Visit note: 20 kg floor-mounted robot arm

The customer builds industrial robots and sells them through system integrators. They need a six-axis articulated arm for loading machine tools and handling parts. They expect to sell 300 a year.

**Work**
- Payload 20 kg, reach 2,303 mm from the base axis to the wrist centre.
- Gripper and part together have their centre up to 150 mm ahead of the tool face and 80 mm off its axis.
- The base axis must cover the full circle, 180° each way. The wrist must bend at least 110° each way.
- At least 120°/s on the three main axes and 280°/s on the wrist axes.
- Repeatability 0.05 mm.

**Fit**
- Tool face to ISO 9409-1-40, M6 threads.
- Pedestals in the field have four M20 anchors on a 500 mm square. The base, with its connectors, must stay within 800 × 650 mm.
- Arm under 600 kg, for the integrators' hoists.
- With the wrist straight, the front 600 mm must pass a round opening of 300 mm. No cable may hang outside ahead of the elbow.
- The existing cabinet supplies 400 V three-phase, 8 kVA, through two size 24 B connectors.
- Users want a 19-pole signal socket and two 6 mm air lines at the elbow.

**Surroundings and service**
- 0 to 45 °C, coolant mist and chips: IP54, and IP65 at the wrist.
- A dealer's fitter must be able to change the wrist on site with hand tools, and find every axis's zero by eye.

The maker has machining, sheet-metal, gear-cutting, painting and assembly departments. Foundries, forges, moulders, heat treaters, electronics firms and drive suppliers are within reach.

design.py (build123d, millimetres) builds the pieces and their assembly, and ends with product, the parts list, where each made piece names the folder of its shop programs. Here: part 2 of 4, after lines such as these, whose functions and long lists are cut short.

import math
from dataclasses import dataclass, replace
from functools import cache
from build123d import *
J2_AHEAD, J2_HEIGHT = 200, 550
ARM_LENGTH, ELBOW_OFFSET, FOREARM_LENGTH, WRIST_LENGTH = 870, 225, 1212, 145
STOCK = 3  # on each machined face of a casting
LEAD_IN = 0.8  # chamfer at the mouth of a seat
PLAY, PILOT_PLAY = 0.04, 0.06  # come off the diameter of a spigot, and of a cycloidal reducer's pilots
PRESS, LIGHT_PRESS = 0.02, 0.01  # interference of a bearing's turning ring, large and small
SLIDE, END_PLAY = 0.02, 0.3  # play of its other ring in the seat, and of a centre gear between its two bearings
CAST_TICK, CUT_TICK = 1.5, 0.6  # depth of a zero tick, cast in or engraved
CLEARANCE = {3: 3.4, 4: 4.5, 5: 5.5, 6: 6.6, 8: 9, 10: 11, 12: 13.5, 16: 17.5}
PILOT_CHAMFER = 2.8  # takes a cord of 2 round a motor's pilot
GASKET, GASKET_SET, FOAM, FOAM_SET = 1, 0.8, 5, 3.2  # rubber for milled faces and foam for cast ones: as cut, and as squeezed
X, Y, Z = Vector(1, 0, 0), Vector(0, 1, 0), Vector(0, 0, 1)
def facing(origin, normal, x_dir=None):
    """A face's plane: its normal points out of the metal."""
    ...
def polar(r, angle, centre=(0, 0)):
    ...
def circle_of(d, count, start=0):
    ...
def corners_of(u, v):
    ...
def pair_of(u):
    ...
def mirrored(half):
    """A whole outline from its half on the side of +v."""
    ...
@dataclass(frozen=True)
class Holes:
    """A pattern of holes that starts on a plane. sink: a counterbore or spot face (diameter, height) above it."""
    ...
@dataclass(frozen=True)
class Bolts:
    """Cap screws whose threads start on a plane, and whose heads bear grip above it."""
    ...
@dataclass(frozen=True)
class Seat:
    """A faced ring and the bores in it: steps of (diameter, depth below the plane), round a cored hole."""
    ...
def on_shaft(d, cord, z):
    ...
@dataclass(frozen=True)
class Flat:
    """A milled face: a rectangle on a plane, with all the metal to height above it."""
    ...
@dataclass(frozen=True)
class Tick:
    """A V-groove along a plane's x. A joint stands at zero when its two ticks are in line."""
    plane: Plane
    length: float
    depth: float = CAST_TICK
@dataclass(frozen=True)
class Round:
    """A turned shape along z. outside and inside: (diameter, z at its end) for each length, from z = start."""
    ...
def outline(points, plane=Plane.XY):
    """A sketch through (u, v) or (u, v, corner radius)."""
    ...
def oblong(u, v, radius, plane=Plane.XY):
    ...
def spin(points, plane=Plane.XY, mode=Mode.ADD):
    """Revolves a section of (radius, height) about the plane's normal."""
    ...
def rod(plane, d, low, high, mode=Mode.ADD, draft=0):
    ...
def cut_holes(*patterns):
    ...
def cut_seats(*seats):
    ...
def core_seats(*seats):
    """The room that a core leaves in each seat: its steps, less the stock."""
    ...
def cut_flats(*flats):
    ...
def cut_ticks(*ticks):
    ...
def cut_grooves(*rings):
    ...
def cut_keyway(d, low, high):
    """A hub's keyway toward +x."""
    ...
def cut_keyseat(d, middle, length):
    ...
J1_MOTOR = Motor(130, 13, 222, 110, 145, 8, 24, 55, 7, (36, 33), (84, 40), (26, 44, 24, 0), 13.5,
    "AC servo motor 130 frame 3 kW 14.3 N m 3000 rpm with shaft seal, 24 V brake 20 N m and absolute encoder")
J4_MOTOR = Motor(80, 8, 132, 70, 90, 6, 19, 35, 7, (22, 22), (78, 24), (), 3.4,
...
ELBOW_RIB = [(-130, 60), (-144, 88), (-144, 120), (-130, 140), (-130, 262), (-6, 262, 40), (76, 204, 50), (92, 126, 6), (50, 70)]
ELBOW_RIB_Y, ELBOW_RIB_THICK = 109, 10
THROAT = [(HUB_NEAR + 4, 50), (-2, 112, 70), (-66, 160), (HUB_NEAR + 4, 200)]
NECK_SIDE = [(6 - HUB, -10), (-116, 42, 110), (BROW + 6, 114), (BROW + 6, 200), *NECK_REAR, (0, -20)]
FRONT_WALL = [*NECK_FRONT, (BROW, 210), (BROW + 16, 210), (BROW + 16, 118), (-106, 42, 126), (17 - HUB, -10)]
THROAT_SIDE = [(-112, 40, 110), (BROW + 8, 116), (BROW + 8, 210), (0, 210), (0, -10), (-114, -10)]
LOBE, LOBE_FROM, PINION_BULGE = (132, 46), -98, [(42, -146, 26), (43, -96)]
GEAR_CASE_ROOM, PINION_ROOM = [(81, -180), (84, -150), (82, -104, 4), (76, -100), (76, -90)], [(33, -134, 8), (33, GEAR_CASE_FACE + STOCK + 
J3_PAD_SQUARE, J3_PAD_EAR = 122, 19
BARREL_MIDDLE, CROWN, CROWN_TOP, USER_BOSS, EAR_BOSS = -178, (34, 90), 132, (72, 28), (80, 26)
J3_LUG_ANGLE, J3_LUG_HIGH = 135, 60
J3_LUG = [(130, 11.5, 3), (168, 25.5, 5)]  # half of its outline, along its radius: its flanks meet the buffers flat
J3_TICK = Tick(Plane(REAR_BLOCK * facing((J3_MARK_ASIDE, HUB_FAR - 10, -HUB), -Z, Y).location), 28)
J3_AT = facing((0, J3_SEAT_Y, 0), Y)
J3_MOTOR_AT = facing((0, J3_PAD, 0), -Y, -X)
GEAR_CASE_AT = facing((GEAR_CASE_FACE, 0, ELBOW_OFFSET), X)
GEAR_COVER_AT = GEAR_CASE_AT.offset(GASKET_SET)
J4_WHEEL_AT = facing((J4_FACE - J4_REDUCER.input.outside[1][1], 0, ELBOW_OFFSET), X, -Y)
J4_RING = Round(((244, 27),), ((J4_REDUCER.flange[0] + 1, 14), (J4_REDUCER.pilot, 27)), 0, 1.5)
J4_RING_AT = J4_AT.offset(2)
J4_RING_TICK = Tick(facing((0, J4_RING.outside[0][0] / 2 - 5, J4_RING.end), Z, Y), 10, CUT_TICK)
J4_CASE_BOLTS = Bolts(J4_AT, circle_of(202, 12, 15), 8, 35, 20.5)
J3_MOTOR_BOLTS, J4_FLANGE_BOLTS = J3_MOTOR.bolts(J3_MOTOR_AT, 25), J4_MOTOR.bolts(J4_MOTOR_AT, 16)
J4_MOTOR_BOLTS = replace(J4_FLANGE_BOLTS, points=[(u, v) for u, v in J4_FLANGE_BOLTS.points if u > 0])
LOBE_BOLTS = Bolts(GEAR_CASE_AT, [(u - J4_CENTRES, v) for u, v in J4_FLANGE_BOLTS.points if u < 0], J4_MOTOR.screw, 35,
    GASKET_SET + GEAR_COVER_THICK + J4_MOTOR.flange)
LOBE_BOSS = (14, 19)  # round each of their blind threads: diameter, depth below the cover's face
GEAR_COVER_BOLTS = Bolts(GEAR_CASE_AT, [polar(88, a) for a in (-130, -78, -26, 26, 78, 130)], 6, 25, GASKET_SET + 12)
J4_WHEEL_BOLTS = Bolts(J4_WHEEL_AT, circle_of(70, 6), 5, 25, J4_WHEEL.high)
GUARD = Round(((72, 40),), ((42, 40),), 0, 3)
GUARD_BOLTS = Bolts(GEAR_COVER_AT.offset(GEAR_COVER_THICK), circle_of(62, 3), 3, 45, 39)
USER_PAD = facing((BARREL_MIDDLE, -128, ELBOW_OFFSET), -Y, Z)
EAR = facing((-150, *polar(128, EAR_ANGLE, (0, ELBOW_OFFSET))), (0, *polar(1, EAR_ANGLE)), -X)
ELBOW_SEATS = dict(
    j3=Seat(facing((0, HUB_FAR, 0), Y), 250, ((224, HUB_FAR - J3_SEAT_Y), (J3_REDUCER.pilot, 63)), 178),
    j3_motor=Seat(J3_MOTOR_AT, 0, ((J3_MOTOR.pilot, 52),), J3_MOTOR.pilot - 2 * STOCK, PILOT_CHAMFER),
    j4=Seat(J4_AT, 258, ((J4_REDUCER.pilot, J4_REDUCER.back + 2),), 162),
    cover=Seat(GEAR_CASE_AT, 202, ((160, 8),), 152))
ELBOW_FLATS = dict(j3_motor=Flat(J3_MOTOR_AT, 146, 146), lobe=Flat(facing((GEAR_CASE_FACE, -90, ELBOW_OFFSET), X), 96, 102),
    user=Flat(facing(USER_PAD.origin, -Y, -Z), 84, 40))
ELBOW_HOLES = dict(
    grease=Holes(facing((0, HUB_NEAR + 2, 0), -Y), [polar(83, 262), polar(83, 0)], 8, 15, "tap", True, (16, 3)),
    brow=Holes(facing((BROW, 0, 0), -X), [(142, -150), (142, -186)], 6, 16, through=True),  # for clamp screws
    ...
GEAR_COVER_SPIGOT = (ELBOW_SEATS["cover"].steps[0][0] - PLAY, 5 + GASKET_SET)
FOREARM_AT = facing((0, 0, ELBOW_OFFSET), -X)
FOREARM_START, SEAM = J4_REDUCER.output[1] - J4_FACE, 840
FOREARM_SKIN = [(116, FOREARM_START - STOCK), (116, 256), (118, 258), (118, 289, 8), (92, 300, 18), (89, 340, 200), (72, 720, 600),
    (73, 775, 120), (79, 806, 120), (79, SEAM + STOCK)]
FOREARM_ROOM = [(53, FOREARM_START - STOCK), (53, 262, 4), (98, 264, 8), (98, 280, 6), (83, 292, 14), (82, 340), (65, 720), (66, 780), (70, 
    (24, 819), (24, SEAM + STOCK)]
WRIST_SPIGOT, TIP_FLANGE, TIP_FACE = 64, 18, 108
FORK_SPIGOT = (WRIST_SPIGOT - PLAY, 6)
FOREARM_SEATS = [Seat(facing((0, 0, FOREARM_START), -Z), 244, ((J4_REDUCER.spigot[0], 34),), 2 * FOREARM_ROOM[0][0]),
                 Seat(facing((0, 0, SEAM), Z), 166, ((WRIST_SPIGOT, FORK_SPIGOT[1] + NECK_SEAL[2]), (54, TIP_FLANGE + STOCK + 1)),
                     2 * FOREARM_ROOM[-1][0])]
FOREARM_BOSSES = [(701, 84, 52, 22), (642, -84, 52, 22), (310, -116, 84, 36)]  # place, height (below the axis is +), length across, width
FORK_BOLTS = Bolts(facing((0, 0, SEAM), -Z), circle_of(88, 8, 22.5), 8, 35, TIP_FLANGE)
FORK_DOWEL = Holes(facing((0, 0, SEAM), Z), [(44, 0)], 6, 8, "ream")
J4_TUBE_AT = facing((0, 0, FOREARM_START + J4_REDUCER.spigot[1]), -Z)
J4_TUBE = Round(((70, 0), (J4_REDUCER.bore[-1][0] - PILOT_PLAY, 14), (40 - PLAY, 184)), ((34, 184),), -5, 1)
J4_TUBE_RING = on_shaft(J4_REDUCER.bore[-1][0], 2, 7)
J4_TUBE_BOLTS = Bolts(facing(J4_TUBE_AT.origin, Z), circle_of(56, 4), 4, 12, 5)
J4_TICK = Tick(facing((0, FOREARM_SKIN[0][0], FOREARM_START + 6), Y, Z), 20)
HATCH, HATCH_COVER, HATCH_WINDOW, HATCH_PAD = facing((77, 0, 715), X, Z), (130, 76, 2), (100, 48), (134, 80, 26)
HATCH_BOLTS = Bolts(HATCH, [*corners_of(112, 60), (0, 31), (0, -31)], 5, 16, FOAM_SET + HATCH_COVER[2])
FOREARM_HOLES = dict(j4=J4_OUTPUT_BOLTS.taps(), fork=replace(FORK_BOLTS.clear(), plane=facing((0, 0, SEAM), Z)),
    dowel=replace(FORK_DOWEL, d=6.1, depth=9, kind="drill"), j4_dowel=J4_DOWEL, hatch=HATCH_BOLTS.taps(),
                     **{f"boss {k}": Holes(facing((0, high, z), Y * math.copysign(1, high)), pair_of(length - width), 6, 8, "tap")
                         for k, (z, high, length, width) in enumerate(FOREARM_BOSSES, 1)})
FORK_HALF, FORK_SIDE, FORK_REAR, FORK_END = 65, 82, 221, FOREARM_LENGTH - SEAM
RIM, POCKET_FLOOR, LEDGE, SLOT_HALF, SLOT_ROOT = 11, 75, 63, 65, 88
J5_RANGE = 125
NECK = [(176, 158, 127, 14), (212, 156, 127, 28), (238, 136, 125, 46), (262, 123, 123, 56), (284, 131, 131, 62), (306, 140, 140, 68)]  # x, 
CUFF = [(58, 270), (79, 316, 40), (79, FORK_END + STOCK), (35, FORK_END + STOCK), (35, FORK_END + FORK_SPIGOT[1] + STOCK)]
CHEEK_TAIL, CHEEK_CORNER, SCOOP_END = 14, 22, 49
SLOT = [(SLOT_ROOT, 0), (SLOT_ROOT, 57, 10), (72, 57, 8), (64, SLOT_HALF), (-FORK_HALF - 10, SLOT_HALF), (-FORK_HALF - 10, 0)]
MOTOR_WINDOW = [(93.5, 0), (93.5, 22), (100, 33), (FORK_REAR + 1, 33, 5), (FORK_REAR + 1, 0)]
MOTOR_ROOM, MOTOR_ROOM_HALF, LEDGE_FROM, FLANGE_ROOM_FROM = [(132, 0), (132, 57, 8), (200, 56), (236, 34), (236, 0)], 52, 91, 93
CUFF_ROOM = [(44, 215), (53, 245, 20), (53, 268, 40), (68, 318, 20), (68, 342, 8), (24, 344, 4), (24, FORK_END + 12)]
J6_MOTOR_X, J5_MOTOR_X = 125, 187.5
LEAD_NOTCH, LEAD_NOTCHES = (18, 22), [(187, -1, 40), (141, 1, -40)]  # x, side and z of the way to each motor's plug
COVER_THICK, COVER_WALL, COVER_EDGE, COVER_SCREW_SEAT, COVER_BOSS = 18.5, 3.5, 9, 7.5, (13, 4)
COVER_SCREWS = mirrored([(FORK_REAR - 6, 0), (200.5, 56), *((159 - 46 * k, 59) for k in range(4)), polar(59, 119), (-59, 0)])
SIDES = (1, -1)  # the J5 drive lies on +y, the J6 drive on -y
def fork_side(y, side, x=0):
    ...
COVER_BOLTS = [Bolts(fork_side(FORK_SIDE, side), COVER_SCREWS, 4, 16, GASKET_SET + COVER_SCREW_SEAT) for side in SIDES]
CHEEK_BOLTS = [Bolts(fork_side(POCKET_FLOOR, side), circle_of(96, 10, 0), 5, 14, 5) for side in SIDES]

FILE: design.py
MOTOR_PLATE = [(30, -31, 3), (30, 31, 3), (7, 31, 3), (7, 50, 4), (-30, 50, 6), (-30, -50, 6), (7, -50, 4), (7, -31, 3)]
MOTOR_PLATE_THICK, MOTOR_PLATE_SLOTS, MOTOR_PLATE_SLIDE = 6, [(u - 11, v) for u, v in corners_of(18, 84)], 3
MOTOR_PLATES_AT = [fork_side(LEDGE, side, x) for side, x in zip(SIDES, (J5_MOTOR_X, J6_MOTOR_X))]
WRIST_MOTORS_AT = [facing(plane.origin, -plane.z_dir) for plane in MOTOR_PLATES_AT]
MOTOR_PLATE_BOLTS = [Bolts(plane, MOTOR_PLATE_SLOTS, 5, 16, MOTOR_PLATE_THICK) for plane in MOTOR_PLATES_AT]
MOTOR_PLATE_TAPS = [MOTOR_PLATE_BOLTS[0].taps(LEDGE - MOTOR_ROOM_HALF), MOTOR_PLATE_BOLTS[1].taps()]
WRIST_MOTOR_BOLTS = [WRIST_MOTOR.bolts(plane, 12) for plane in WRIST_MOTORS_AT]
CHEEK_BORE = 86
CHEEK_RING = on_shaft(CHEEK_BORE, 2, 70)
FORK_SEATS = [Seat(fork_side(POCKET_FLOOR, side), 2 * (FORK_HALF - RIM), ((CHEEK_BORE, POCKET_FLOOR - SLOT_HALF + 1),), CHEEK_BORE - 2 * STOCK)
    for side in SIDES]
FORK_FLATS = [Flat(fork_side(FORK_SIDE, side, 78), 310, 150) for side in SIDES]
FORK_LEDGES = [Flat(fork_side(LEDGE, side, 145), 104, 104, radius=6) for side in SIDES]
FORK_BOSS = (199, 72, 52, 22)
FORK_TICK = Tick(facing((0, SLOT_HALF + 5, FORK_HALF), Z, Y), 12)
FORK_AT = Pos(-FOREARM_LENGTH, 0, ELBOW_OFFSET)
FORK_ON_FOREARM = FOREARM_AT.location.inverse() * FORK_AT
FORK_HOLES = dict(forearm=FORK_BOLTS.taps().within(FORK_ON_FOREARM), dowel=replace(FORK_DOWEL, plane=FORK_BOLTS.plane).within(FORK_ON_FOREARM),
                  boss=Holes(facing((FORK_BOSS[0], 0, -FORK_BOSS[1]), -Z, Y), pair_of(30), 6, 8, "tap"))
PULLEY_TEETH, BELT_PITCH, PULLEY_D, PULLEY_LOW, PULLEY_WIDTH, BELT_WIDTH, BELT_THICK = 20, 5, 30.69, 81.5, 12, 9, 1.7  # HTD 5M
BEVEL_MODULE, BEVEL_TEETH, BEVEL_BACK, BEVEL_BORE, BEVEL_PIN = 1.5, 20, 28, 10, 23.5
BEVEL_SPIRAL, BEVEL_BACKLASH, SHIM = 35, 0.06, 0.5  # each gear's cone is set by a shim under its housing's flange, picked on assembly
BEVEL_SHAFT = Round(((BEVEL_BORE - 0.02, BEVEL_BACK), (19, 30), (15 + LIGHT_PRESS, 77), (14 - 0.02, 94)), (), 13)  # on the J5 axis; z from the wrist centre
CIRCLIP_GROOVE, SHAFT_KEY = (14.3, 74, 75.1), (10, 88)  # DIN 471 for 15
J6_HUB, J6_KEY, J6_HUB_WASHER = Round(((48.9, 96),), ((12, 96),), 84, 0.3), (8, 89.5), (18, 3)  # the wave generator
J6_SHAFT = Round((*BEVEL_SHAFT.outside[:2], (15 + LIGHT_PRESS, J6_HUB.start), (J6_HUB.inside[0][0] - 0.02, J6_HUB.end - 0.5)), (), BEVEL_SHAFT.start, 0.3)
J6_HUB_BOLT = Bolts(Plane.XY.offset(J6_SHAFT.end), [(0, 0)], 4, 12, J6_HUB.end + J6_HUB_WASHER[1] - J6_SHAFT.end)  # clamps it on the shaft's shoulder
SHAFT_BEARINGS = (30, 65)
J5_UNIT = dict(flange=107, flange_thick=5, case_end=45, output=67, output_face=39, ratio=100, kg=1.6)  # strain wave gear, size 25

# ---------------------------------------------------------------- tilting body: origin at the wrist centre, the flange along -x
TILT_RADIUS, TILT_HALF, NOSE, LIP, LIP_FROM, NOSE_END = 61, 63, 55, 60, 96, 108
# the J5 output screws pass through the bores of the support bearing and its seal, so both are pressed into the bare tilting body
TRUNNION_SEAL, SEAL_SEAT_DEPTH, SUPPORT_DEPTH = (65, 85, 8), 8.5, 19
# the seal runs on a shoulder of the trunnion, which stands just behind the bearing's inner ring and keeps the bearing in its seat
TRUNNION = Round(((42, 43), (B61812[0] - SLIDE, TILT_HALF - SEAL_SEAT_DEPTH), (TRUNNION_SEAL[0] - SLIDE, SLOT_HALF),
    (CHEEK_BORE - PLAY, POCKET_FLOOR + SHIM), (107, 80)), ((32 + SLIDE, 39), (28, 65), (32 + SLIDE, 80)), 30)
NOSE_LIP = [(NOSE - 1, LIP_FROM - 2), (LIP, LIP_FROM, 1.5), (LIP, NOSE_END - 6), (LIP - 2, NOSE_END - 5.5), (LIP - 2, NOSE_END + STOCK)]
J6_AT = facing((0, 0, 0), -X)
J6_UNIT = dict(flange=92, seat=92, flange_end=99, pilot=70, back=84, case_end=118, output_face=120, ratio=80, kg=1)  # strain wave gear, size 20
J6_RINGS = [on_shaft(J6_UNIT["pilot"], 2, z) for z in (88, 104)]  # to each side of its flange
CARTRIDGE_FLOOR = 68
CARTRIDGE = Round(((42 - PLAY, CARTRIDGE_FLOOR + SHIM), (66, 74)), ((32 + SLIDE, 39), (28, 65), (32 + SLIDE, 74)), 30)
COLLAR = Round(((91, 114), (88, 129)), ((J6_UNIT["pilot"], 129),), J6_UNIT["flange_end"], 1)
TOOL_FLANGE = Round(((18 - PLAY, 120), (55, WRIST_LENGTH - 6), (50, WRIST_LENGTH)), ((0, WRIST_LENGTH - 7), (25, WRIST_LENGTH)), 117)  # ISO 9409-1-40
TOOL_HOLES = [Holes(Plane.XY.offset(WRIST_LENGTH), circle_of(40, 8, 90)[1:], 6, 9, "tap"),
    Holes(Plane.XY.offset(WRIST_LENGTH), circle_of(40, 8, 90)[:1], 6, 8, "ream")]
J5_OUTPUT_BOLTS = Bolts(facing((0, J5_UNIT["output_face"], 0), -Y), circle_of(42, 8, 22.5), 8, 20, 11)
CARTRIDGE_BOLTS = Bolts(J6_AT.offset(CARTRIDGE_FLOOR), circle_of(55, 4, 45), 4, 16, 6)
COLLAR_BOLTS = Bolts(J6_AT.offset(J6_UNIT["seat"]), circle_of(79, 16, 11.25), 3, 40, 33)
FLANGE_BOLTS = Bolts(facing((-J6_UNIT["output_face"], 0, 0), X), circle_of(32, 8, 22.5), 6, 16, 8)
FLANGE_DOWEL = Holes(facing((0, 0, J6_UNIT["output_face"]), -Z), circle_of(44, 1), 4, 4, "ream")
J6_TICK_ANGLE = -112.5  # between two holes, in flange and collar alike
FLANGE_TICK, COLLAR_TICK = (Tick(facing((*polar(r, J6_TICK_ANGLE), z), Z, (*polar(1, J6_TICK_ANGLE), 0)), length, CUT_TICK)
    for r, z, length in ((22.5, WRIST_LENGTH, 6), (39.5, COLLAR.end, 10)))
TILT_TICK = Tick(facing((0, TILT_HALF - 6, TILT_RADIUS), Z, Y), 16)
GREASE_PAD, GREASE_PLUGS = facing((0, -2, TILT_RADIUS + 2), Z, Y), pair_of(34)  # fill and vent over the mitre gears
TILT_SEATS = dict(
    j5=Seat(fork_side(TILT_HALF, 1), 132, ((100, 8), (90, 20), (J5_UNIT["output"], TILT_HALF - J5_UNIT["output_face"])), 0),
    support=Seat(fork_side(TILT_HALF, -1), 132,
        ((TRUNNION_SEAL[1], SEAL_SEAT_DEPTH), (B61812[1] - PRESS, SUPPORT_DEPTH), (72, SUPPORT_DEPTH + 2), (60, TILT_HALF + 28)), 0),
    j6=Seat(J6_AT.offset(NOSE_END), 132, ((J6_UNIT["flange"] + 1, NOSE_END - J6_UNIT["seat"]), (J6_UNIT["pilot"], NOSE_END - CARTRIDGE_FLOOR),
        (42, NOSE_END - 20)), 36))
TILT_HOLES = dict(j5=replace(J5_OUTPUT_BOLTS.clear(), plane=facing((0, J5_UNIT["output_face"], 0), Y)), cartridge=CARTRIDGE_BOLTS.taps(),
    collar=COLLAR_BOLTS.taps(), grease=Holes(GREASE_PAD, GREASE_PLUGS, 8, 34, "tap", True))


# ---------------------------------------------------------------- castings: outside, cored rooms, then the machined piece
def side_view(y):
    """For outlines in (x, z) that are extruded toward -y from y."""
    return facing((0, y, 0), -Y)


def end_view(x):
    """For outlines in (y, z) that are extruded toward +x from x."""
    return facing((x, 0, 0), X)


def blend(part, radius):
    """A cast fillet where the last feature meets the rest."""
    fillet(part.edges(Select.NEW), radius)


def closed(half):
    """A section for spin, closed along the axis."""
    return [(0, half[0][1]), *half, (0, half[-1][1])]


@cache
def base_outside():
    box = REAR_BOX
    with BuildPart() as part:
        sole = oblong(PLATE, PLATE, PLATE_CORNER, Plane.XY.offset(FOOT_HEIGHT))
        extrude(sole, PAD_TOP - FOOT_HEIGHT, taper=1)
        extrude(sole, -FOOT_HEIGHT - STOCK, taper=1)
        with BuildSketch(Plane.XY.offset(FOOT_HEIGHT)):  # the relief between the feet
            Rectangle(2 * PLATE, FOOT_GAP)
            Rectangle(FOOT_GAP, 2 * PLATE)
        extrude(amount=-20, mode=Mode.SUBTRACT)
        with BuildSketch(Plane.XY.offset(PLATE_TOP)):  # the diagonal pads stay proud
            Rectangle(PLATE + 20, PLATE + 20)
            for angle in (45, -45):
                Rectangle(2 * PLATE, PAD_WIDTH, angle, mode=Mode.SUBTRACT)
        extrude(amount=20, mode=Mode.SUBTRACT)
        spin(closed(DOME + DOME_CROWN))
        # the rear box, with a recess for the socket plate
        low, high = ((box[end] - box["front"], (box[end] + box["front"]) / 2) for end in ("back_low", "back_high"))
        loft([oblong(low[0] + 2, 2 * box["half"] + 2, 8, facing((low[1] - 1, 0, FOOT_HEIGHT), Z)),
            oblong(high[0] - 2, 2 * box["half"] - 5, 8, facing((high[1] + 1, 0, box["top"]), Z))])
        fillet(part.edges().group_by(Axis.Z)[-1], 4)
        extrude(oblong(60, SOCKET_RECESS, 0, facing((SOCKET_FACE.origin.X + 30, 0, 0), Z)), 2 * box["top"], mode=Mode.SUBTRACT)
        with BuildPart():  # the duct, with its sloping roof
            extrude(oblong(DUCT_TO - DUCT_FROM, 2 * DUCT_HALF, 0, facing(((DUCT_FROM + DUCT_TO) / 2, 0, PLATE_TOP - 2), Z)), box["top"] - PLATE_TOP,
                taper=1)
            extrude(outline([*DUCT_ROOF, *((x, box["top"] + 20) for x, _ in DUCT_ROOF[::-1])], side_view(0)), DUCT_HALF + 1, both=True,
                mode=Mode.SUBTRACT)
        with BuildPart() as side_box:
            extrude(oblong(2 * SIDE_BOX_HALF, SIDE_BOX_DEEP, 0, facing((0, (PLATE - SIDE_BOX_DEEP) / 2 + 1, FOOT_HEIGHT), Z)),
                SIDE_BOX_TOP - FOOT_HEIGHT, taper=1)
            fillet(side_box.edges().filter_by(Axis.Y).group_by(Axis.Z)[-1], 4)
            split(bisect_by=BATTERY_FACE, keep=Keep.BOTTOM)
        extrude(oblong(*DOG_PAD, 8, facing((DOG_PIVOT + 2, 0, box["top"] - 2), Z)), DOG_FLOOR + STOCK - box["top"] + 2, taper=2)
        for side in SIDES:  # the gussets that stop the dog
            with BuildPart():
                extrude(outline(GUSSET, side_view(side * (GUSSET_GAP + GUSSET_WALL) / 2)), GUSSET_WALL, both=True)
                extrude(oblong(120, GUSSET_WALL + 1.4, 0, facing((350, side * (GUSSET_GAP + GUSSET_WALL) / 2, 186), Z)), 44, taper=1,
                    mode=Mode.INTERSECT)
        deep, wide, high = MARK_BLOCK
        mark = J1_MARK.from_local_coords((0, 8 - high, 0))
        extrude(oblong(deep, wide, 3, facing((mark.X + deep / 2, 0, mark.Z), Z)), high, taper=1)
        blend(part, 3)
        extrude(outline(DRAIN_SCOOP, DRAIN), 70, mode=Mode.SUBTRACT)
    return part.part


@cache
def base_rooms():
    box, wall = REAR_BOX, REAR_BOX["wall"]
    with BuildPart() as part:
        spin(closed(DOME_ROOM))
        rod(DRAIN, 58, -22, 80, Mode.SUBTRACT)  # metal behind the drain plug, and round its passage
        rod(DRAIN, 26, -50, 0, Mode.SUBTRACT)
        core_seats(BASE_SEAT)
        extrude(oblong(*DUCT_ROOM, 12, facing((DUCT_FROM + 5, 0, DUCT_ROOM_HEIGHT), X)), DUCT_TO - DUCT_FROM + wall)
        extrude(oblong(SOCKET_FACE.origin.X - box["front"] - 2 * wall - 4, 2 * (box["half"] - wall) - 6, 8,
            facing(((SOCKET_FACE.origin.X + box["front"]) / 2, 0, FOOT_HEIGHT + wall), Z)), box["top"] - FOOT_HEIGHT - 2 * wall - 4)
        rod(DOG_AT, DOG_BOSS[0], DOG_BOSS[1] - DOG_FLOOR, 0, Mode.SUBTRACT)
        extrude(oblong(*SOCKET_WINDOW, 12, SOCKET_FACE.offset(-30)), 40)
        extrude(oblong(*BATTERY_WINDOW, 12, BATTERY_FACE.offset(-SIDE_BOX_DEEP)), SIDE_BOX_DEEP + 10)
        with BuildPart() as sill:
            extrude(oblong(BATTERY_WINDOW[0], 2 * (BATTERY_FACE.origin.Z - PLATE_TOP), 12, BATTERY_FACE.offset(-SIDE_BOX_DEEP)), SIDE_BOX_DEEP - SILL_WALL)
            fillet(sill.edges().group_by(Axis.Y)[-1], 6)
            split(bisect_by=Plane.XY.offset(BATTERY_FACE.origin.Z), keep=Keep.BOTTOM)
    return part.part


def make_base():
    with BuildPart() as part:
        add(base_outside())
        add(base_rooms(), mode=Mode.SUBTRACT)
        cut_seats(BASE_SEAT)
        cut_flats(*BASE_FEET, *BASE_FLATS.values())
        cut_seats(DOG_SEAT)
        cut_holes(*BASE_HOLES.values())
    return part.part


@cache
def turret_body():
    """The round part with the J1 motor's pad."""
    with BuildPart() as part:
        spin(closed(TURRET + OUTLET))
        with BuildSketch(J1_MOTOR_AT.offset(PAD_FOOT - J1_PAD)) as pad:
            Rectangle(J1_PAD_SQUARE, J1_PAD_SQUARE)
            with Locations(*J1_MOTOR_BOLTS.points):
                Circle(J1_PAD_EAR)
            fillet(pad.vertices(), 10)
        extrude(amount=J1_PAD + STOCK - PAD_FOOT, taper=1)
        blend(part, 6)
        fittings = TURRET_HOLES["fittings"].plane
        extrude(oblong(*FITTING_BLOCK, 8, facing((*polar(FITTING_FACE + 0.6 - FITTING_BLOCK[1] / 2, FITTING_ANGLE), PAD_FOOT), Z, fittings.x_dir)),
            J1_PAD - 2 - PAD_FOOT, taper=0.8)
        blend(part, 4)
        extrude(oblong(*J1_LUG, 6, facing((J1_LUG_AT, 0, J1_LUG_TOP), -Z)), J1_LUG_HEIGHT, taper=1)  # the J1 stop lug and its rib
        blend(part, 2)
        loft([oblong(deep, wide, 4, facing((J1_LUG_AT, 0, z), Z)) for z, deep, wide in J1_RIB], ruled=True)
        cut_ticks(J1_TICK)
    return part.part


@cache
def turret_drum():
    """The shoulder drum with its chin, rear web and stop lugs."""
    centre = (-J2_AHEAD, J2_HEIGHT)
    rim = lambda z: RIM_AT_AXIS + (z - J2_HEIGHT) * math.tan(math.radians(RIM_SLOPE))
    with BuildPart() as part:
        with BuildSketch(side_view(DRUM_BACK)) as sketch:
            with Locations(centre):
                Circle(DRUM)
            chin = polar(DRUM, CHIN_ANGLE, centre)
            add(outline([chin, (chin[0] + (chin[1] - CHIN_FOOT) * math.tan(math.radians(CHIN_ANGLE)), CHIN_FOOT), (CHEEK_REAR, CHIN_FOOT),
                (CHEEK_REAR, J2_HEIGHT), centre]))
            fillet(sketch.vertices().sort_by_distance((CHEEK_REAR, J2_HEIGHT - 140, 0))[0], 12)
        extrude(amount=DRUM_BACK - CHEEK + 10)
        # the rim leans back from the flat cheek
        knee = J2_HEIGHT + (CHEEK - RIM_AT_AXIS) / math.tan(math.radians(RIM_SLOPE))
        extrude(outline([(CHEEK, 290), (CHEEK, knee, 30), (rim(800), 800), (-200, 800), (-200, 290)], end_view(-500)), 600, mode=Mode.SUBTRACT)
        fillet([e for e in part.edges() if e.center().Y < DRUM_BACK - 30 and abs(e.tangent_at(0.5).Y) < 0.9 and e.bounding_box().size.Z > 1],
            RIM_EDGE)
        extrude(outline(WEB, side_view(DRUM_BACK)), DRUM_BACK - WEB_FRONT)
        spin(closed([(DRUM - 4, DRUM_BACK - 1 - J2_AT.origin.Y), (J2_BOSS + 1, DRUM_BACK - 0.5 - J2_AT.origin.Y), (J2_BOSS, STOCK)]), J2_AT)
        front, rear = facing(J2_STOPS[0].origin, -J2_STOPS[0].z_dir, Y), J2_STOPS[1]
        with BuildPart():  # the front lug reaches over the lower arm's hub
            extrude(outline(STOP_LUG, front), 40)
            extrude(outline(STOP_WEDGE, facing(front.origin, Y, front.y_dir)), 100, both=True, mode=Mode.INTERSECT)
        extrude(outline(REAR_LUG, facing(rear.origin, -rear.y_dir, Y)), REAR_LUG_WIDTH / 2, both=True)
        extrude(oblong(*J2_MARK_PAD[:2], 4, J2_MARK), -J2_MARK_PAD[2])
        blend(part, 3)
        extrude(oblong(PORT_COVER[0] + 6, PORT_COVER[1] + 6, 12, TURRET_PORT.offset(STOCK)), -8)
    return part.part


@cache
def turret_rooms():
    with BuildPart() as part:
        spin(closed(GEAR_ROOM))
        pad = facing((*polar(FEED_PAD_FROM + FITTING_BLOCK[1] / 2, FITTING_ANGLE), TURRET_TOP), Z, TURRET_HOLES["fittings"].plane.x_dir)
        extrude(oblong(*FITTING_BLOCK, 8, pad), J1_AT.origin.Z - TURRET_TOP, mode=Mode.SUBTRACT)
        with BuildPart():
            extrude(outline(CHIN_ROOM, side_view(CHIN_ROOM_Y[1])), CHIN_ROOM_Y[1] - CHIN_ROOM_Y[0])
            rod(J2_AT, 2 * RECESS + 28, -200, 0, Mode.SUBTRACT)
        rod(Plane.XY, SKIRT_BORE, SKIRT_BOTTOM - 1, J1_AT.origin.Z - STOCK)
        rod(Plane.XY, OUTLET_BORE, J1_WHEEL_LOW, OUTLET_TOP + 1)
        rod(J1_MOTOR_AT, SHAFT_WAY, J1_WHEEL_LOW - 4 - J1_PAD, 0)
        core_seats(*(TURRET_SEATS[name] for name in ("reducer", "bearing", "j1_motor")))
    return part.part


@cache
def drum_rooms():
    floor = J2_MOTOR_AT.origin.Y - RECESS_FLOOR
    with BuildPart() as part:
        spin([(0, STOCK), (J2_MOTOR_BOSS, STOCK), (J2_MOTOR_BOSS + 1, floor), (RECESS, floor, 10), (RECESS + 2, 160), (0, 160)], J2_MOTOR_AT)
        rod(J2_AT, TURRET_SEATS["j2"].cored, -32, 0)
        core_seats(TURRET_SEATS["j2"], TURRET_SEATS["j2_motor"])
        extrude(oblong(*PORT, 24, TURRET_PORT.offset(STOCK + 1)), -32)
    return part.part


@cache
def turret_outside():
    with BuildPart() as part:
        add(turret_drum())
        add(drum_rooms(), mode=Mode.SUBTRACT)
        add(turret_body())
    return part.part


def make_turret():
    with BuildPart() as part:
        add(turret_outside())
        add(turret_rooms(), mode=Mode.SUBTRACT)
        cut_seats(*TURRET_SEATS.values())
        cut_flats(*TURRET_FLATS.values())
        cut_holes(*TURRET_HOLES.values())
    return part.part

@cache
def arm_outside():
    with BuildSketch() as plan:
        Circle(SHOULDER_HUB)
        with Locations((0, ARM_LENGTH)):
            Circle(ELBOW_HUB + 1)
        add(outline([(-ARM_HALF_LOW, 0), (ARM_HALF_LOW, 0), (ARM_HALF_HIGH, ARM_LENGTH), (-ARM_HALF_HIGH, ARM_LENGTH)]))
        fillet(plan.vertices().filter_by_position(Axis.Y, 100, 300), ARM_FLARE)
        fillet(plan.vertices().filter_by_position(Axis.Y, 700, ARM_LENGTH - 20), 200)
    with BuildPart() as part:
        for way in SIDES:  # the plan, drafted both ways from the parting, and trimmed to the side profile
            extrude(side_view(ARM_PARTING).location * plan.sketch, way * 140, taper=1)
        extrude(outline(ARM_INNER + ARM_OUTER, end_view(-250)), 500, mode=Mode.INTERSECT)
        fillet([e for e in part.edges() if abs(e.center().Y - ARM_PARTING) > 5 and abs(e.tangent_at(0.5).Y) < 0.7
            and abs(e.center().X) + abs(e.center().Z - 400) / 20 > 15 and not (e.geom_type == GeomType.LINE and abs(e.tangent_at(0).X) > 0.99)],
            ARM_EDGE)
        # the two hubs, and the boss for the J2 output screws
        rod(side_view(ARM_PARTING - 1), 2 * SHOULDER_HUB - 1, 0, ARM_PARTING - 1 - SHOULDER_FACE + STOCK, draft=1)
        rod(facing((0, ARM_PARTING - 1, ARM_LENGTH), -Y), 2 * ELBOW_HUB + 1, 0, ARM_PARTING - 1 - ELBOW_FACE + STOCK, draft=1)
        rod(facing((0, 205, 0), Y), 260, 0, ARM_POCKETS[0][2] - 205 + 1, draft=5)
        for plane in ARM_PORTS:
            extrude(oblong(PORT_COVER[0] + 6, PORT_COVER[1] + 6, 12, plane.offset(-24)), 24 + STOCK, taper=2)
        for side in SIDES:  # J3 stop blocks
            flank = block_side(side)
            across = Vector(flank.z_dir.X, 0, flank.z_dir.Z).normalized()
            rise = J3_BLOCK_FOOT - flank.origin.Y
            foot = facing(flank.origin - across * J3_BLOCK_HALF + flank.x_dir * math.copysign(4, flank.x_dir.Z) + Y * rise, -Y, across)
            with BuildPart() as block:
                extrude(oblong(2 * (J3_BLOCK_HALF + rise * math.tan(math.radians(1))), J3_BLOCK_LENGTH, 5, foot), J3_BLOCK_FOOT - J3_BLOCK_TOP,
                    taper=1)
                fillet(block.edges().group_by(Axis.Y)[0], 2)
        loft([outline(points, side_view(y)) for y, points in J2_PAD])
        extrude(outline(J2_DOG, side_view(J2_PAD[1][0] + 1)), J2_PAD[1][0] + 1 - J2_DOG_TOP, taper=1)
        cut_ticks(*J2_TICKS)
    return part.part


@cache
def arm_hollow():
    """The room in the beam, with its two ports."""
    with BuildPart() as part:
        extrude(outline(ARM_ROOM, end_view(-150)), 300)
        extrude(outline(mirrored([(100, 150), (212, ARM_HALF_LOW - ARM_WALL - 4, 300), (ARM_LENGTH, ARM_HALF_HIGH - ARM_WALL - 1)]),
            facing((0, 0, 0), Y, Z)), 400, mode=Mode.INTERSECT)
        fillet([e for e in part.edges() if abs(e.tangent_at(0.5).Z) > 0.5 and e.center().Z > 230], ARM_EDGE)
        for z, r, _ in ARM_POCKETS:
            rod(facing((0, 0, z), Y), 2 * (r + ARM_WALL + 2), 100, 400, Mode.SUBTRACT)
        rod(ARM_EARTH_BOLT.plane, ARM_EARTH_BOSS, -20, 0, Mode.SUBTRACT, 5)
        for plane in ARM_PORTS:
            extrude(oblong(*PORT, 24, plane.offset(-50)), 50 + STOCK + 1)
    return part.part


@cache
def arm_recesses():
    """The hollows of the two hubs, with draft."""
    with BuildPart() as part:
        for z, room, pocket in zip((0, ARM_LENGTH), (SHOULDER_ROOM, ELBOW_HUB_ROOM), POCKET_SIDES):
            spin(closed(room), facing((0, 0, z), Y))
            spin(closed(pocket), facing((0, 0, z), Y))
    return part.part


def make_lower_arm():
    with BuildPart() as part:
        add(arm_outside())
        add([arm_hollow(), arm_recesses()], mode=Mode.SUBTRACT)
        cut_seats(*ARM_SEATS.values())
        cut_flats(*ARM_FLATS, ARM_GATE)
        cut_holes(*ARM_HOLES.values())
    return part.part


@cache
def elbow_outside():
    j4 = facing((0, 0, ELBOW_OFFSET), X)
    with BuildPart() as part:
        extrude(outline(ELBOW_RIB, side_view(ELBOW_RIB_Y)), ELBOW_RIB_THICK)
        rod(facing((0, HUB_FAR - 1, 0), Y), 2 * HUB + 14, 0, 20, Mode.SUBTRACT)
        spin(closed([(HUB, HUB_NEAR, 8), (HUB, HUB_FAR + STOCK)]), facing((0, 0, 0), Y))
        extrude(outline(NECK_SIDE, side_view(HUB_FAR - 1)), HUB_FAR - HUB_NEAR - 3)
        rod(GEAR_CASE_AT, COVER_ROOM, -2, 200, Mode.SUBTRACT)
        with BuildPart():  # the front wall, which widens toward J4
            extrude(outline(FRONT_WALL, side_view(170)), 230)
            extrude(outline(BROW_OUTLINE, end_view(-200)), 120, mode=Mode.INTERSECT)
        with BuildPart():  # the throat under the gear case
            extrude(outline(THROAT, end_view(BROW + 10)), GEAR_CASE_FACE - BROW - 12)
            extrude(outline(THROAT_SIDE, side_view(100)), 200, mode=Mode.INTERSECT)
        spin(closed(BARREL), j4)
        spin(closed(PINION_BULGE), facing((0, -J4_CENTRES, ELBOW_OFFSET), X))
        blend(part, 6)
        extrude(oblong(LOBE[0], 2 * LOBE[1], 7, facing((LOBE_FROM, -LOBE[0] / 2, ELBOW_OFFSET), X)), GEAR_CASE_FACE + STOCK - LOBE_FROM)
        for place in ELBOW_HOLES["lobe"].places():
            rod(Plane(place).offset(-0.2), 13, -12, 0)
        for place in ELBOW_HOLES["lobe_screws"].places():
            rod(Plane(place), LOBE_BOSS[0], -LOBE_BOSS[1], 0)
        with BuildSketch(J3_MOTOR_AT.offset(J3_PAD - HUB_NEAR - 2)) as pad:
            Rectangle(J3_PAD_SQUARE, J3_PAD_SQUARE)
            with Locations(*J3_MOTOR_BOLTS.points):
                Circle(J3_PAD_EAR)
            fillet(pad.vertices().filter_by(lambda v: min(abs(v.X), abs(v.Y)) < 40), 8)
        extrude(amount=HUB_NEAR + 2 - J3_PAD + STOCK)
        blend(part, 5)
        extrude(oblong(*USER_BOSS, 5, USER_PAD.offset(-30)), 30 + STOCK)
        blend(part, 3)
        extrude(oblong(*EAR_BOSS, 6, EAR), -34, taper=-5)
        blend(part, 3)
        extrude(oblong(*CROWN, 6, facing((BARREL_MIDDLE, 0, ELBOW_OFFSET + CROWN_TOP), Z)), -32)
        blend(part, 3)
        rod(ELBOW_HOLES["plug"].plane, 26, -16, 0)
        blend(part, 2)
        x, z = polar(1, J3_LUG_ANGLE)
        extrude(outline(mirrored(J3_LUG), facing((0, HUB_FAR - 10, 0), Y, (x, 0, z))), J3_LUG_HIGH)
        blend(part, 3)
        for place in ELBOW_HOLES["ears"].places():
            rod(Plane(place), 19, -42, 0, draft=3)
        cut_ticks(J3_TICK)
    return part.part


@cache
def elbow_rooms():
    with BuildPart() as part:
        core_seats(*ELBOW_SEATS.values())
        with BuildPart():
            extrude(outline(NECK_ROOM, side_view(NECK_ROOM_Y[1])), NECK_ROOM_Y[1] - NECK_ROOM_Y[0])
            rod(J3_AT, 2 * HUB + 2, -100, 100, Mode.SUBTRACT)
            spin(closed([(r + 1, x) for r, x, *_ in BARREL]), facing((0, 0, ELBOW_OFFSET), X), Mode.SUBTRACT)
        rod(J3_AT, 178, 33 - J3_SEAT_Y, 0)
        spin(closed(GEAR_CASE_ROOM), facing((0, 0, ELBOW_OFFSET), X))
        spin(closed(PINION_ROOM), facing((0, -J4_CENTRES, ELBOW_OFFSET), X))
    return part.part


def make_elbow():
    with BuildPart() as part:
        add(elbow_outside())
        add(elbow_rooms(), mode=Mode.SUBTRACT)
        cut_seats(*ELBOW_SEATS.values())
        cut_flats(*ELBOW_FLATS.values())
        cut_holes(*ELBOW_HOLES.values())
    return part.part


@cache
def forearm_outside():
    with BuildPart() as part:
        spin(closed(FOREARM_SKIN))
        for z, high, length, width in FOREARM_BOSSES:
            with BuildSketch(facing((0, high, z), -Y * math.copysign(1, high))):
                SlotOverall(length, width)
            extrude(amount=abs(high) - 55, taper=-3)
            blend(part, 4)
        extrude(oblong(*HATCH_PAD[:2], 12, HATCH), -HATCH_PAD[2])
        cut_ticks(J4_TICK)
    return part.part


@cache
def forearm_room():
    with BuildPart() as part:
        spin(closed(FOREARM_ROOM))
        extrude(oblong(*HATCH_WINDOW, 12, HATCH.offset(1)), -HATCH_PAD[2])
    return part.part


def make_forearm():
    with BuildPart() as part:
        add(forearm_outside())
        add(forearm_room(), mode=Mode.SUBTRACT)
        cut_seats(*FOREARM_SEATS)
        rod(Plane.XY, TIP_FACE, SEAM - TIP_FLANGE - STOCK - 1, SEAM - TIP_FLANGE, Mode.SUBTRACT)
        cut_holes(*FOREARM_HOLES.values())
    return part.part


@cache
def cheek_outline(inset=0):
    """The side of the fork, which the covers share."""
    with BuildSketch() as sketch:
        with BuildLine():
            r, corner = FORK_HALF, FORK_REAR - CHEEK_TAIL
            ThreePointArc((0, r), (-r, 0), (0, -r))
            Line((0, -r), (corner, -r))
            ThreePointArc((corner, -r), (FORK_REAR, 0), (corner, r))
            Line((corner, r), (0, r))
        make_face()
        fillet(sketch.vertices().filter_by_position(Axis.X, 100, 300), CHEEK_CORNER)
        if inset:
            offset(amount=-inset)
    return sketch.sketch


@cache
def fork_outside():
    with BuildPart() as part:
        extrude(side_view(0).location * cheek_outline(), FORK_SIDE + STOCK, both=True)
        loft([oblong(wide, high, corner, end_view(x)) for x, wide, high, corner in NECK])
        spin(closed(CUFF), end_view(0))
        blend(part, 20)
        with BuildSketch(facing((FORK_BOSS[0], 0, -FORK_BOSS[1]), Z, Y)):
            SlotOverall(*FORK_BOSS[2:])
        extrude(amount=12, taper=-10)
        blend(part, 3)
        cut_ticks(FORK_TICK)
    return part.part


@cache
def fork_rooms():
    with BuildPart() as part:
        extrude(outline(mirrored(SLOT)), FORK_HALF + 10, both=True)
        for side in SIDES:  # scoops, into which the nose swings
            spin(closed([(NOSE + 2, 20), (NOSE + 2, LIP_FROM - 4), (LIP + 2, LIP_FROM - 3), (LIP + 2, NOSE_END + 3, 4), (SCOOP_END, NOSE_END + 6),
                (SCOOP_END, WRIST_LENGTH + 5)]), facing((0, 0, 0), (-math.cos(math.radians(J5_RANGE)), 0, side * math.sin(math.radians(J5_RANGE))),
                Y))
        extrude(outline(mirrored(MOTOR_WINDOW), side_view(0)), LEDGE + MOTOR_PLATE_THICK - 4, both=True)
        extrude(outline(mirrored(MOTOR_ROOM), side_view(0)), MOTOR_ROOM_HALF, both=True)
        spin(closed(CUFF_ROOM), end_view(0))
        for side, seat in zip(SIDES, FORK_SEATS):  # a pocket for each belt, deeper at its motor plate
            core_seats(seat)
            extrude(fork_side(POCKET_FLOOR + STOCK, side).location * cheek_outline(RIM), FORK_SIDE - POCKET_FLOOR + 1)
            with BuildPart():
                extrude(fork_side(LEDGE + STOCK, side).location * cheek_outline(RIM), 12)
                extrude(oblong(300, 200, 0, fork_side(0, side, LEDGE_FROM + 150)), 100, mode=Mode.INTERSECT)
            flange = fork_side(LEDGE - WRIST_MOTOR.flange - 1, side, (FORK_REAR + FLANGE_ROOM_FROM) / 2)  # room for a motor's flange and plate
            extrude(oblong(FORK_REAR - FLANGE_ROOM_FROM, 2 * MOTOR_WINDOW[2][1], 3, flange), WRIST_MOTOR.flange + MOTOR_PLATE_THICK + 2.5)
        for x, side, z in LEAD_NOTCHES:
            extrude(oblong(*LEAD_NOTCH, 5, facing((x, side * (MOTOR_ROOM_HALF - 2), z), side * Y)), POCKET_FLOOR - MOTOR_ROOM_HALF)
    return part.part


def make_fork():
    with BuildPart() as part:
        add(fork_outside())
        add(fork_rooms(), mode=Mode.SUBTRACT)
        cut_flats(*FORK_FLATS, *FORK_LEDGES)
        cut_seats(*FORK_SEATS)
        r, high = FORK_SPIGOT[0] / 2, FORK_SPIGOT[1]
        spin([(r, 0), (90, 0), (90, 14), (0, 14), (0, high), (r - LEAD_IN, high), (r, high - LEAD_IN)], end_view(FORK_END), Mode.SUBTRACT)
        cut_holes(*FORK_HOLES.values(), *MOTOR_PLATE_TAPS, *(b.taps() for b in COVER_BOLTS), *(b.taps(POCKET_FLOOR - SLOT_HALF) for b in CHEEK_BOLTS))
    return part.part


@cache
def cover_outside():
    with BuildPart() as part:
        extrude(Pos(0, 0, -STOCK) * cheek_outline(), COVER_THICK + STOCK, taper=1)
        fillet(part.edges().group_by(Axis.Z)[-1], COVER_EDGE)
    return part.part


@cache
def cover_room():
    with BuildPart() as part:
        extrude(Pos(0, 0, -STOCK - 1) * cheek_outline(RIM), COVER_THICK - COVER_WALL + STOCK + 1, taper=1)
        fillet(part.edges().group_by(Axis.Z)[-1], 2)
        with BuildSketch(Plane.XY.offset(COVER_BOSS[1])):  # metal round the counterbores
            with Locations(*COVER_SCREWS):
                Circle(COVER_BOSS[0] / 2)
        extrude(amount=COVER_THICK, mode=Mode.SUBTRACT)
    return part.part


COVER_FLAT = Flat(facing((78, 0, 0), -Z), 310, 150)
COVER_HOLES = COVER_BOLTS[0].clear((7.5, COVER_THICK - COVER_SCREW_SEAT), COVER_SCREW_SEAT).within(COVER_BOLTS[0].plane.offset(GASKET_SET))


def make_wrist_cover():
    with BuildPart() as part:
        add(cover_outside())
        add(cover_room(), mode=Mode.SUBTRACT)
        cut_flats(COVER_FLAT)
        cut_holes(COVER_HOLES)
    return part.part


@cache
def tilt_outside():
    with BuildPart() as part:
        rod(facing((0, 0, 0), Y), 2 * TILT_RADIUS, -TILT_HALF - STOCK, TILT_HALF + STOCK)
        rod(J6_AT, 2 * NOSE, 0, LIP_FROM)
        fillet([e for e in part.edges() if e.geom_type == GeomType.BSPLINE], 10)
        spin(closed(NOSE_LIP), J6_AT)
        with BuildSketch(GREASE_PAD):
            SlotCenterToCenter(2 * GREASE_PLUGS[1][0], 18)
        extrude(amount=-6, taper=-10)
        cut_ticks(TILT_TICK)
    return part.part


@cache
def tilt_rooms():
    with BuildPart() as part:
        core_seats(TILT_SEATS["j6"])
        for seat in (TILT_SEATS["j5"], TILT_SEATS["support"]):  # blind, with stock on the floor too
            for d, depth in seat.steps:
                rod(seat.plane, d - 2 * STOCK, STOCK - depth, STOCK + 1)
    return part.part


def make_tilting_body():
    with BuildPart() as part:
        add(tilt_outside())
        add(tilt_rooms(), mode=Mode.SUBTRACT)
        cut_seats(*TILT_SEATS.values())
        cut_holes(*TILT_HOLES.values())
    return part.part


# ---------------------------------------------------------------- gears and turned pieces
def turned(shape):
    with BuildPart() as part:
        spin(shape.section())
    return part.part


def flank_angle(module, teeth, r, backlash):
    """Half the angle that an involute tooth of 20 degrees takes at radius r."""
    involute = lambda a: math.tan(a) - a
    pitch, pressure = module * teeth / 2, math.radians(20)
    return (math.pi * module / 2 - backlash) / (2 * pitch) + involute(pressure) - involute(math.acos(min(1, pitch * math.cos(pressure) / r)))


def gap_flank(module, teeth, backlash=BACKLASH):
    """One flank of a tooth gap as (radius, half angle), from the root to past the tip."""
    pitch = module * teeth / 2
    root, base = pitch - 1.25 * module, pitch * math.cos(math.radians(20))
    first = max(root, base)
    radii = [root] * (root < base) + [first + (pitch + 1.1 * module - first) * (k / 4) ** 1.4 for k in range(5)]
    return [(r, math.pi / teeth - flank_angle(module, teeth, r, backlash)) for r in radii]


def cut_teeth(gear):
    flank = gap_flank(gear.module, gear.teeth)
    left, right = ([polar(r, 180 / gear.teeth + way * math.degrees(a)) for r, a in flank] for way in SIDES)
    with BuildSketch(mode=Mode.PRIVATE) as gap:
        with BuildLine():
            Spline(*left[-5:])
            Spline(*right[-5:])
            Polyline(*left[-5::-1], *right[:-4])
            Line(left[-1], right[-1])
        make_face()
    cutter = extrude(Pos(0, 0, gear.low - 1) * gap.face(), gear.high - gear.low + 2, dir=Z, mode=Mode.PRIVATE)
    add([Rot(0, 0, 360 * k / gear.teeth) * cutter for k in range(gear.teeth)], mode=Mode.SUBTRACT)


J1_WHEEL_AT = facing((0, 0, J1_WHEEL_LOW), Z, (*polar(1, J1_MOTOR_ANGLE), 0))
J1_WHEEL_HOLES, J4_WHEEL_HOLES = J1_WHEEL_BOLTS.clear().within(J1_WHEEL_AT), J4_WHEEL_BOLTS.clear().within(J4_WHEEL_AT)
J1_TUBE_HOLES, J4_TUBE_HOLES = J1_TUBE_BOLTS.clear().within(J1_TUBE_AT), J4_TUBE_BOLTS.clear().within(J4_TUBE_AT)
J4_RING_HOLES = J4_CASE_BOLTS.clear((14.5, 9), 4.5).within(J4_RING_AT)
GUARD_HOLES = GUARD_BOLTS.clear((6, 4)).within(GUARD_BOLTS.plane)
TRUNNION_AT = fork_side(0, -1)
TRUNNION_HOLES = CHEEK_BOLTS[1].clear().within(TRUNNION_AT)
CARTRIDGE_HOLES = CARTRIDGE_BOLTS.clear().within(J6_AT)
COLLAR_HOLES = COLLAR_BOLTS.clear((6, 4), COLLAR_BOLTS.grip + J6_UNIT["seat"] - COLLAR.start).within(J6_AT)
FLANGE_HOLES = FLANGE_BOLTS.taps().within(J6_AT)
DOG_PIN_HOLE = DOG_BOLT.taps().within(DOG_AT)
SHAFT_PIN = Holes(facing((BEVEL_BORE / 2, 0, BEVEL_PIN), X), [(0, 0)], 3, BEVEL_BORE, "ream", True)


def make_j1_wheel():
    with BuildPart() as part:
        spin(J1_WHEEL.blank.section())
        cut_holes(J1_WHEEL_HOLES)
        cut_teeth(J1_WHEEL)
    return part.part


def make_j1_pinion():
    with BuildPart() as part:
        spin(J1_PINION.blank.section())
        cut_teeth(J1_PINION)
        cut_keyway(J1_MOTOR.shaft, 0, J1_PINION.blank.end)
    return part.part


def make_j4_wheel():
    with BuildPart() as part:
        spin(J4_WHEEL.blank.section())
        cut_holes(J4_WHEEL_HOLES)
        cut_teeth(J4_WHEEL)
    return part.part


def make_j4_pinion():
    with BuildPart() as part:
        spin(J4_PINION.blank.section())
        cut_teeth(J4_PINION)
        cut_keyway(J4_MOTOR.shaft, 0, J4_PINION.blank.end)
    return part.part


def drilled_round(shape, *holes, rings=(), ticks=()):
    with BuildPart() as part:
        spin(shape.section())
        cut_grooves(*rings)
        cut_ticks(*ticks)
        cut_holes(*holes)
    return part.part


def make_j1_pinion_washer():
    return turned(J1_WASHER)


def make_j4_pinion_washer():
    return turned(J4_WASHER)


def make_dog_pin():
    return drilled_round(DOG_PIN, DOG_PIN_HOLE)


def make_j1_tube_liner():
    return turned(J1_LINER)


def make_j1_cable_tube():
    return drilled_round(J1_TUBE, J1_TUBE_HOLES, rings=[J1_TUBE_RING])


def make_j4_cable_tube():
    return drilled_round(J4_TUBE, J4_TUBE_HOLES, rings=[J4_TUBE_RING])


def make_j4_clamp_ring():
    return drilled_round(J4_RING, J4_RING_HOLES, ticks=[J4_RING_TICK])


def make_cable_guard():
    return drilled_round(GUARD, GUARD_HOLES)


def make_trunnion():
    return drilled_round(TRUNNION, TRUNNION_HOLES, rings=[CHEEK_RING])


def make_bearing_cartridge():
    return drilled_round(CARTRIDGE, CARTRIDGE_HOLES)


def make_collar():
    return drilled_round(COLLAR, COLLAR_HOLES, ticks=[COLLAR_TICK])


def make_tool_flange():
    return drilled_round(TOOL_FLANGE, *TOOL_HOLES, FLANGE_HOLES, FLANGE_DOWEL, ticks=[FLANGE_TICK])


def gear_shaft(shape, keyed, key, *holes):
    """It carries a mitre gear at one end, and a keyed hub at the other."""
    d, low, high = CIRCLIP_GROOVE
    with BuildPart() as part:
        spin(shape.section())
        spin([(d / 2, low), (10, low), (10, high), (d / 2, high)], mode=Mode.SUBTRACT)
        cut_keyseat(keyed, key[1], key[0])
        cut_holes(SHAFT_PIN, *holes)
    return part.part


def make_bevel_shaft():
    return gear_shaft(BEVEL_SHAFT, WRIST_MOTOR.shaft, SHAFT_KEY)


def make_j6_shaft():
    return gear_shaft(J6_SHAFT, J6_HUB.inside[0][0], J6_KEY, J6_HUB_BOLT.taps())

# ---------------------------------------------------------------- milled and laser-cut pieces
COVER_OUTLINE_LOBE = (LOBE[0] - 1, 2 * LOBE[1] - 2)
GEAR_COVER_RADIUS = 96
GEAR_COVER_SEATS = dict(bearing=Seat(facing((0, 0, -GEAR_COVER_SPIGOT[1]), -Z), 0, ((72 + SLIDE, 9 + END_PLAY), (66, 11)), 0),
    seal=Seat(Plane.XY.offset(GEAR_COVER_THICK), 0, ((52, 7), (46, 16)), 0),
                        motor=Seat(facing((-J4_CENTRES, 0, GEAR_COVER_THICK), Z), 0,
                            ((J4_MOTOR.pilot, GEAR_COVER_THICK + GEAR_COVER_SPIGOT[1] + 0.3),), 0, PILOT_CHAMFER))
GEAR_COVER_HOLES = dict(case=GEAR_COVER_BOLTS.clear((11, 7), GEAR_COVER_BOLTS.grip - GASKET_SET).within(GEAR_COVER_AT),
    motor=J4_MOTOR_BOLTS.taps().within(GEAR_COVER_AT), guard=GUARD_BOLTS.taps().within(GEAR_COVER_AT),
    lobe=replace(LOBE_BOLTS, plane=Plane.XY, grip=GEAR_COVER_THICK).clear(),
                        fill=Holes(Plane.XY.offset(GEAR_COVER_THICK), [(20, 62)], 8, GEAR_COVER_THICK + GEAR_COVER_SPIGOT[1], "tap", True))  # J4 grease


def gear_cover_outline():
    with BuildSketch() as sketch:
        Circle(GEAR_COVER_RADIUS)
        with Locations((-COVER_OUTLINE_LOBE[0] / 2, 0)):
            RectangleRounded(*COVER_OUTLINE_LOBE, 6)
        fillet(sketch.vertices().filter_by_position(Axis.X, -100, -60), 12)
    return sketch.sketch


def make_gear_cover():
    with BuildPart() as part:
        extrude(gear_cover_outline(), GEAR_COVER_THICK)
        r, high = GEAR_COVER_SPIGOT[0] / 2, GEAR_COVER_SPIGOT[1]
        spin(closed([(r - LEAD_IN, -high), (r, LEAD_IN - high), (r, 0)]))
        cut_seats(*GEAR_COVER_SEATS.values())
        cut_holes(*GEAR_COVER_HOLES.values())
    return part.part


def dog_blank(bore):
    tail = [(x, DOG_FLANK / math.cos(math.radians(DOG_SWING)) - x * math.tan(math.radians(DOG_SWING))) for x in DOG_TAIL]
    with BuildSketch() as sketch:
        add(outline(mirrored([*DOG_SHANK, *tail])))
        Circle(DOG_HUB)
        fillet(sketch.vertices().filter_by_position(Axis.X, -DOG_HUB, DOG_HUB), 8)
        Circle(bore / 2, mode=Mode.SUBTRACT)
    return sketch.sketch


def make_stop_dog():
    """It swings between the gussets, so that J1 passes 180 degrees each way before a buffer on its tail stops it.
    In a crash that bottoms the buffer, its shank bends before pin, rib or gusset yield, and it is replaced."""
    return flat_piece(dog_blank(DOG_JOURNAL), DOG_HEIGHT)


def make_dog_buffer():
    return flat_piece(oblong(*DOG_BUFFER[:2], 3), DOG_BUFFER[2])


BUFFER_HOLES = J2_BUFFER_BOLTS[0].clear((11, BUFFER[2] - J2_BUFFER_BOLTS[0].grip)).within(J2_STOPS[0])


def make_buffer():
    with BuildPart() as part:
        extrude(oblong(*BUFFER[:2], 3), BUFFER[2])
        cut_holes(BUFFER_HOLES)
    return part.part


def round_holes(points, d):
    with BuildSketch() as sketch:
        with Locations(*points):
            Circle(d / 2)
    return sketch.sketch


def ring_blank(outside, bore, bolts=None):
    with BuildSketch() as sketch:
        Circle(outside / 2)
        Circle(bore / 2, mode=Mode.SUBTRACT)
        if bolts:
            add(round_holes(bolts.points, CLEARANCE[bolts.size]), mode=Mode.SUBTRACT)
    return sketch.sketch


DOG_WASHER_RING, J6_HUB_RING = (DOG_WASHER[0], CLEARANCE[DOG_BOLT.size]), (J6_HUB_WASHER[0], CLEARANCE[J6_HUB_BOLT.size])
TRUNNION_SHIM, CARTRIDGE_SHIM = (TRUNNION.outside[-1][0], CHEEK_BORE + 0.4, CHEEK_BOLTS[1]), (CARTRIDGE.outside[-1][0], 42.4, CARTRIDGE_BOLTS)


def make_dog_washer():
    return flat_piece(ring_blank(*DOG_WASHER_RING), DOG_WASHER[1])


def make_j6_hub_washer():
    return flat_piece(ring_blank(*J6_HUB_RING), J6_HUB_WASHER[1])


def make_trunnion_shim():
    return flat_piece(ring_blank(*TRUNNION_SHIM), SHIM)


def make_cartridge_shim():
    return flat_piece(ring_blank(*CARTRIDGE_SHIM), SHIM)


def hatch_cover_blank():
    with BuildSketch() as sketch:
        RectangleRounded(*HATCH_COVER[:2], 10)
        add(round_holes(HATCH_BOLTS.points, CLEARANCE[5]), mode=Mode.SUBTRACT)
    return sketch.sketch


def make_hatch_cover():
    return flat_piece(hatch_cover_blank(), HATCH_COVER[2])


def socket_plate_blank():
    with BuildSketch() as sketch:
        RectangleRounded(*SOCKET_PLATE[:2], 6)
        with Locations(*SOCKET_PLACES):
            RectangleRounded(*SOCKET_CUTOUT, 2, mode=Mode.SUBTRACT)
        add([round_holes(SOCKET_PLATE_BOLTS.points, CLEARANCE[5]), round_holes(AIR_INLETS, AIR_FITTING + 0.3)], mode=Mode.SUBTRACT)
    return sketch.sketch


SOCKET_PLATE_HOLES = SOCKET_BOLTS.taps(SOCKET_PLATE[2]).within(SOCKET_PLATE_AT)


def make_socket_plate():
    with BuildPart() as part:
        extrude(socket_plate_blank(), SOCKET_PLATE[2])
        cut_holes(SOCKET_PLATE_HOLES)
    return part.part


def battery_cover_blank():
    with BuildSketch() as sketch:
        RectangleRounded(*BATTERY_COVER[:2], 4)
        add([round_holes(BATTERY_COVER_BOLTS.points, CLEARANCE[5]), round_holes(STANDOFF_BOLTS.points, CLEARANCE[3])], mode=Mode.SUBTRACT)
    return sketch.sketch


BATTERY_COVER_HOLES = BATTERY_BOLTS.taps(BATTERY_COVER[2]).within(BATTERY_COVER_AT)


def make_battery_cover():
    with BuildPart() as part:
        extrude(battery_cover_blank(), BATTERY_COVER[2])
        cut_holes(BATTERY_COVER_HOLES)
    return part.part


def base_cover_blank():
    with BuildSketch() as sketch:
        Circle(BASE_COVER / 2)
        add(round_holes(BASE_COVER_BOLTS.points, CLEARANCE[5]), mode=Mode.SUBTRACT)
    return sketch.sketch


def make_base_cover():
    with BuildPart() as part:
        extrude(base_cover_blank(), BASE_COVER_THICK)
    return part.part


def port_cover_blank():
    with BuildSketch() as sketch:
        RectangleRounded(*PORT_COVER[:2], 10)
        add([round_holes(PORT_BOLTS[0].points, CLEARANCE[5]), round_holes([(0, GLAND_ASIDE)], GLAND_HOLE)], mode=Mode.SUBTRACT)
    return sketch.sketch


def make_port_cover():
    with BuildPart() as part:
        extrude(port_cover_blank(), PORT_COVER[2])
    return part.part


MARK_PLATE, MARK_TICK = (28, 12, 2), 6


def mark_blank():
    with BuildSketch() as sketch:
        RectangleRounded(*MARK_PLATE[:2], 1.5)
        add(round_holes(J1_MARK_BOLTS.points, CLEARANCE[3]), mode=Mode.SUBTRACT)
    return sketch.sketch


def make_zero_mark():
    with BuildPart() as part:
        extrude(mark_blank(), MARK_PLATE[2])
        extrude(oblong(0.2, 2 * MARK_TICK - 2, 0, Plane.XY.offset(MARK_PLATE[2])), -0.3, mode=Mode.SUBTRACT)
    return part.part


def motor_plate_blank():
    with BuildSketch() as sketch:
        add(outline(MOTOR_PLATE))
        Circle(WRIST_MOTOR.pilot / 2 + 0.15, mode=Mode.SUBTRACT)
        with Locations(*MOTOR_PLATE_SLOTS):  # the slots set the belt's tension
            SlotCenterToCenter(MOTOR_PLATE_SLIDE, CLEARANCE[5], mode=Mode.SUBTRACT)
    return sketch.sketch


MOTOR_PLATE_HOLES = WRIST_MOTOR_BOLTS[0].taps(MOTOR_PLATE_THICK).within(MOTOR_PLATES_AT[0])


def make_motor_plate():
    with BuildPart() as part:
        extrude(motor_plate_blank(), MOTOR_PLATE_THICK)
        cut_holes(MOTOR_PLATE_HOLES)
    return part.part


def gasket_blank():
    with BuildSketch() as sketch:
        add(cheek_outline())
        with Locations(*COVER_SCREWS):
            Circle(2.1, mode=Mode.SUBTRACT)
        add(cheek_outline(RIM), mode=Mode.SUBTRACT)
    return sketch.sketch


def make_cover_gasket():
    with BuildPart() as part:
        extrude(gasket_blank(), GASKET)
    return part.part


def gear_gasket_blank():
    with BuildSketch() as sketch:
        add(gear_cover_outline())
        Circle(ELBOW_SEATS["cover"].steps[0][0] / 2 + 0.5, mode=Mode.SUBTRACT)
        add([round_holes([(-J4_CENTRES, 0)], J4_MOTOR.pilot), round_holes(GEAR_COVER_BOLTS.points + LOBE_BOLTS.points, CLEARANCE[6])],
            mode=Mode.SUBTRACT)
    return sketch.sketch


# gaskets under the flat covers: outside and window as (length, width, corner radius), screws, thickness
PORT_GASKET = ((*PORT_COVER[:2], 10), (*PORT, 12), TURRET_PORT_BOLTS, GASKET)
SOCKET_GASKET = ((*SOCKET_PLATE[:2], 6), (*SOCKET_WINDOW, 12), SOCKET_PLATE_BOLTS, FOAM)
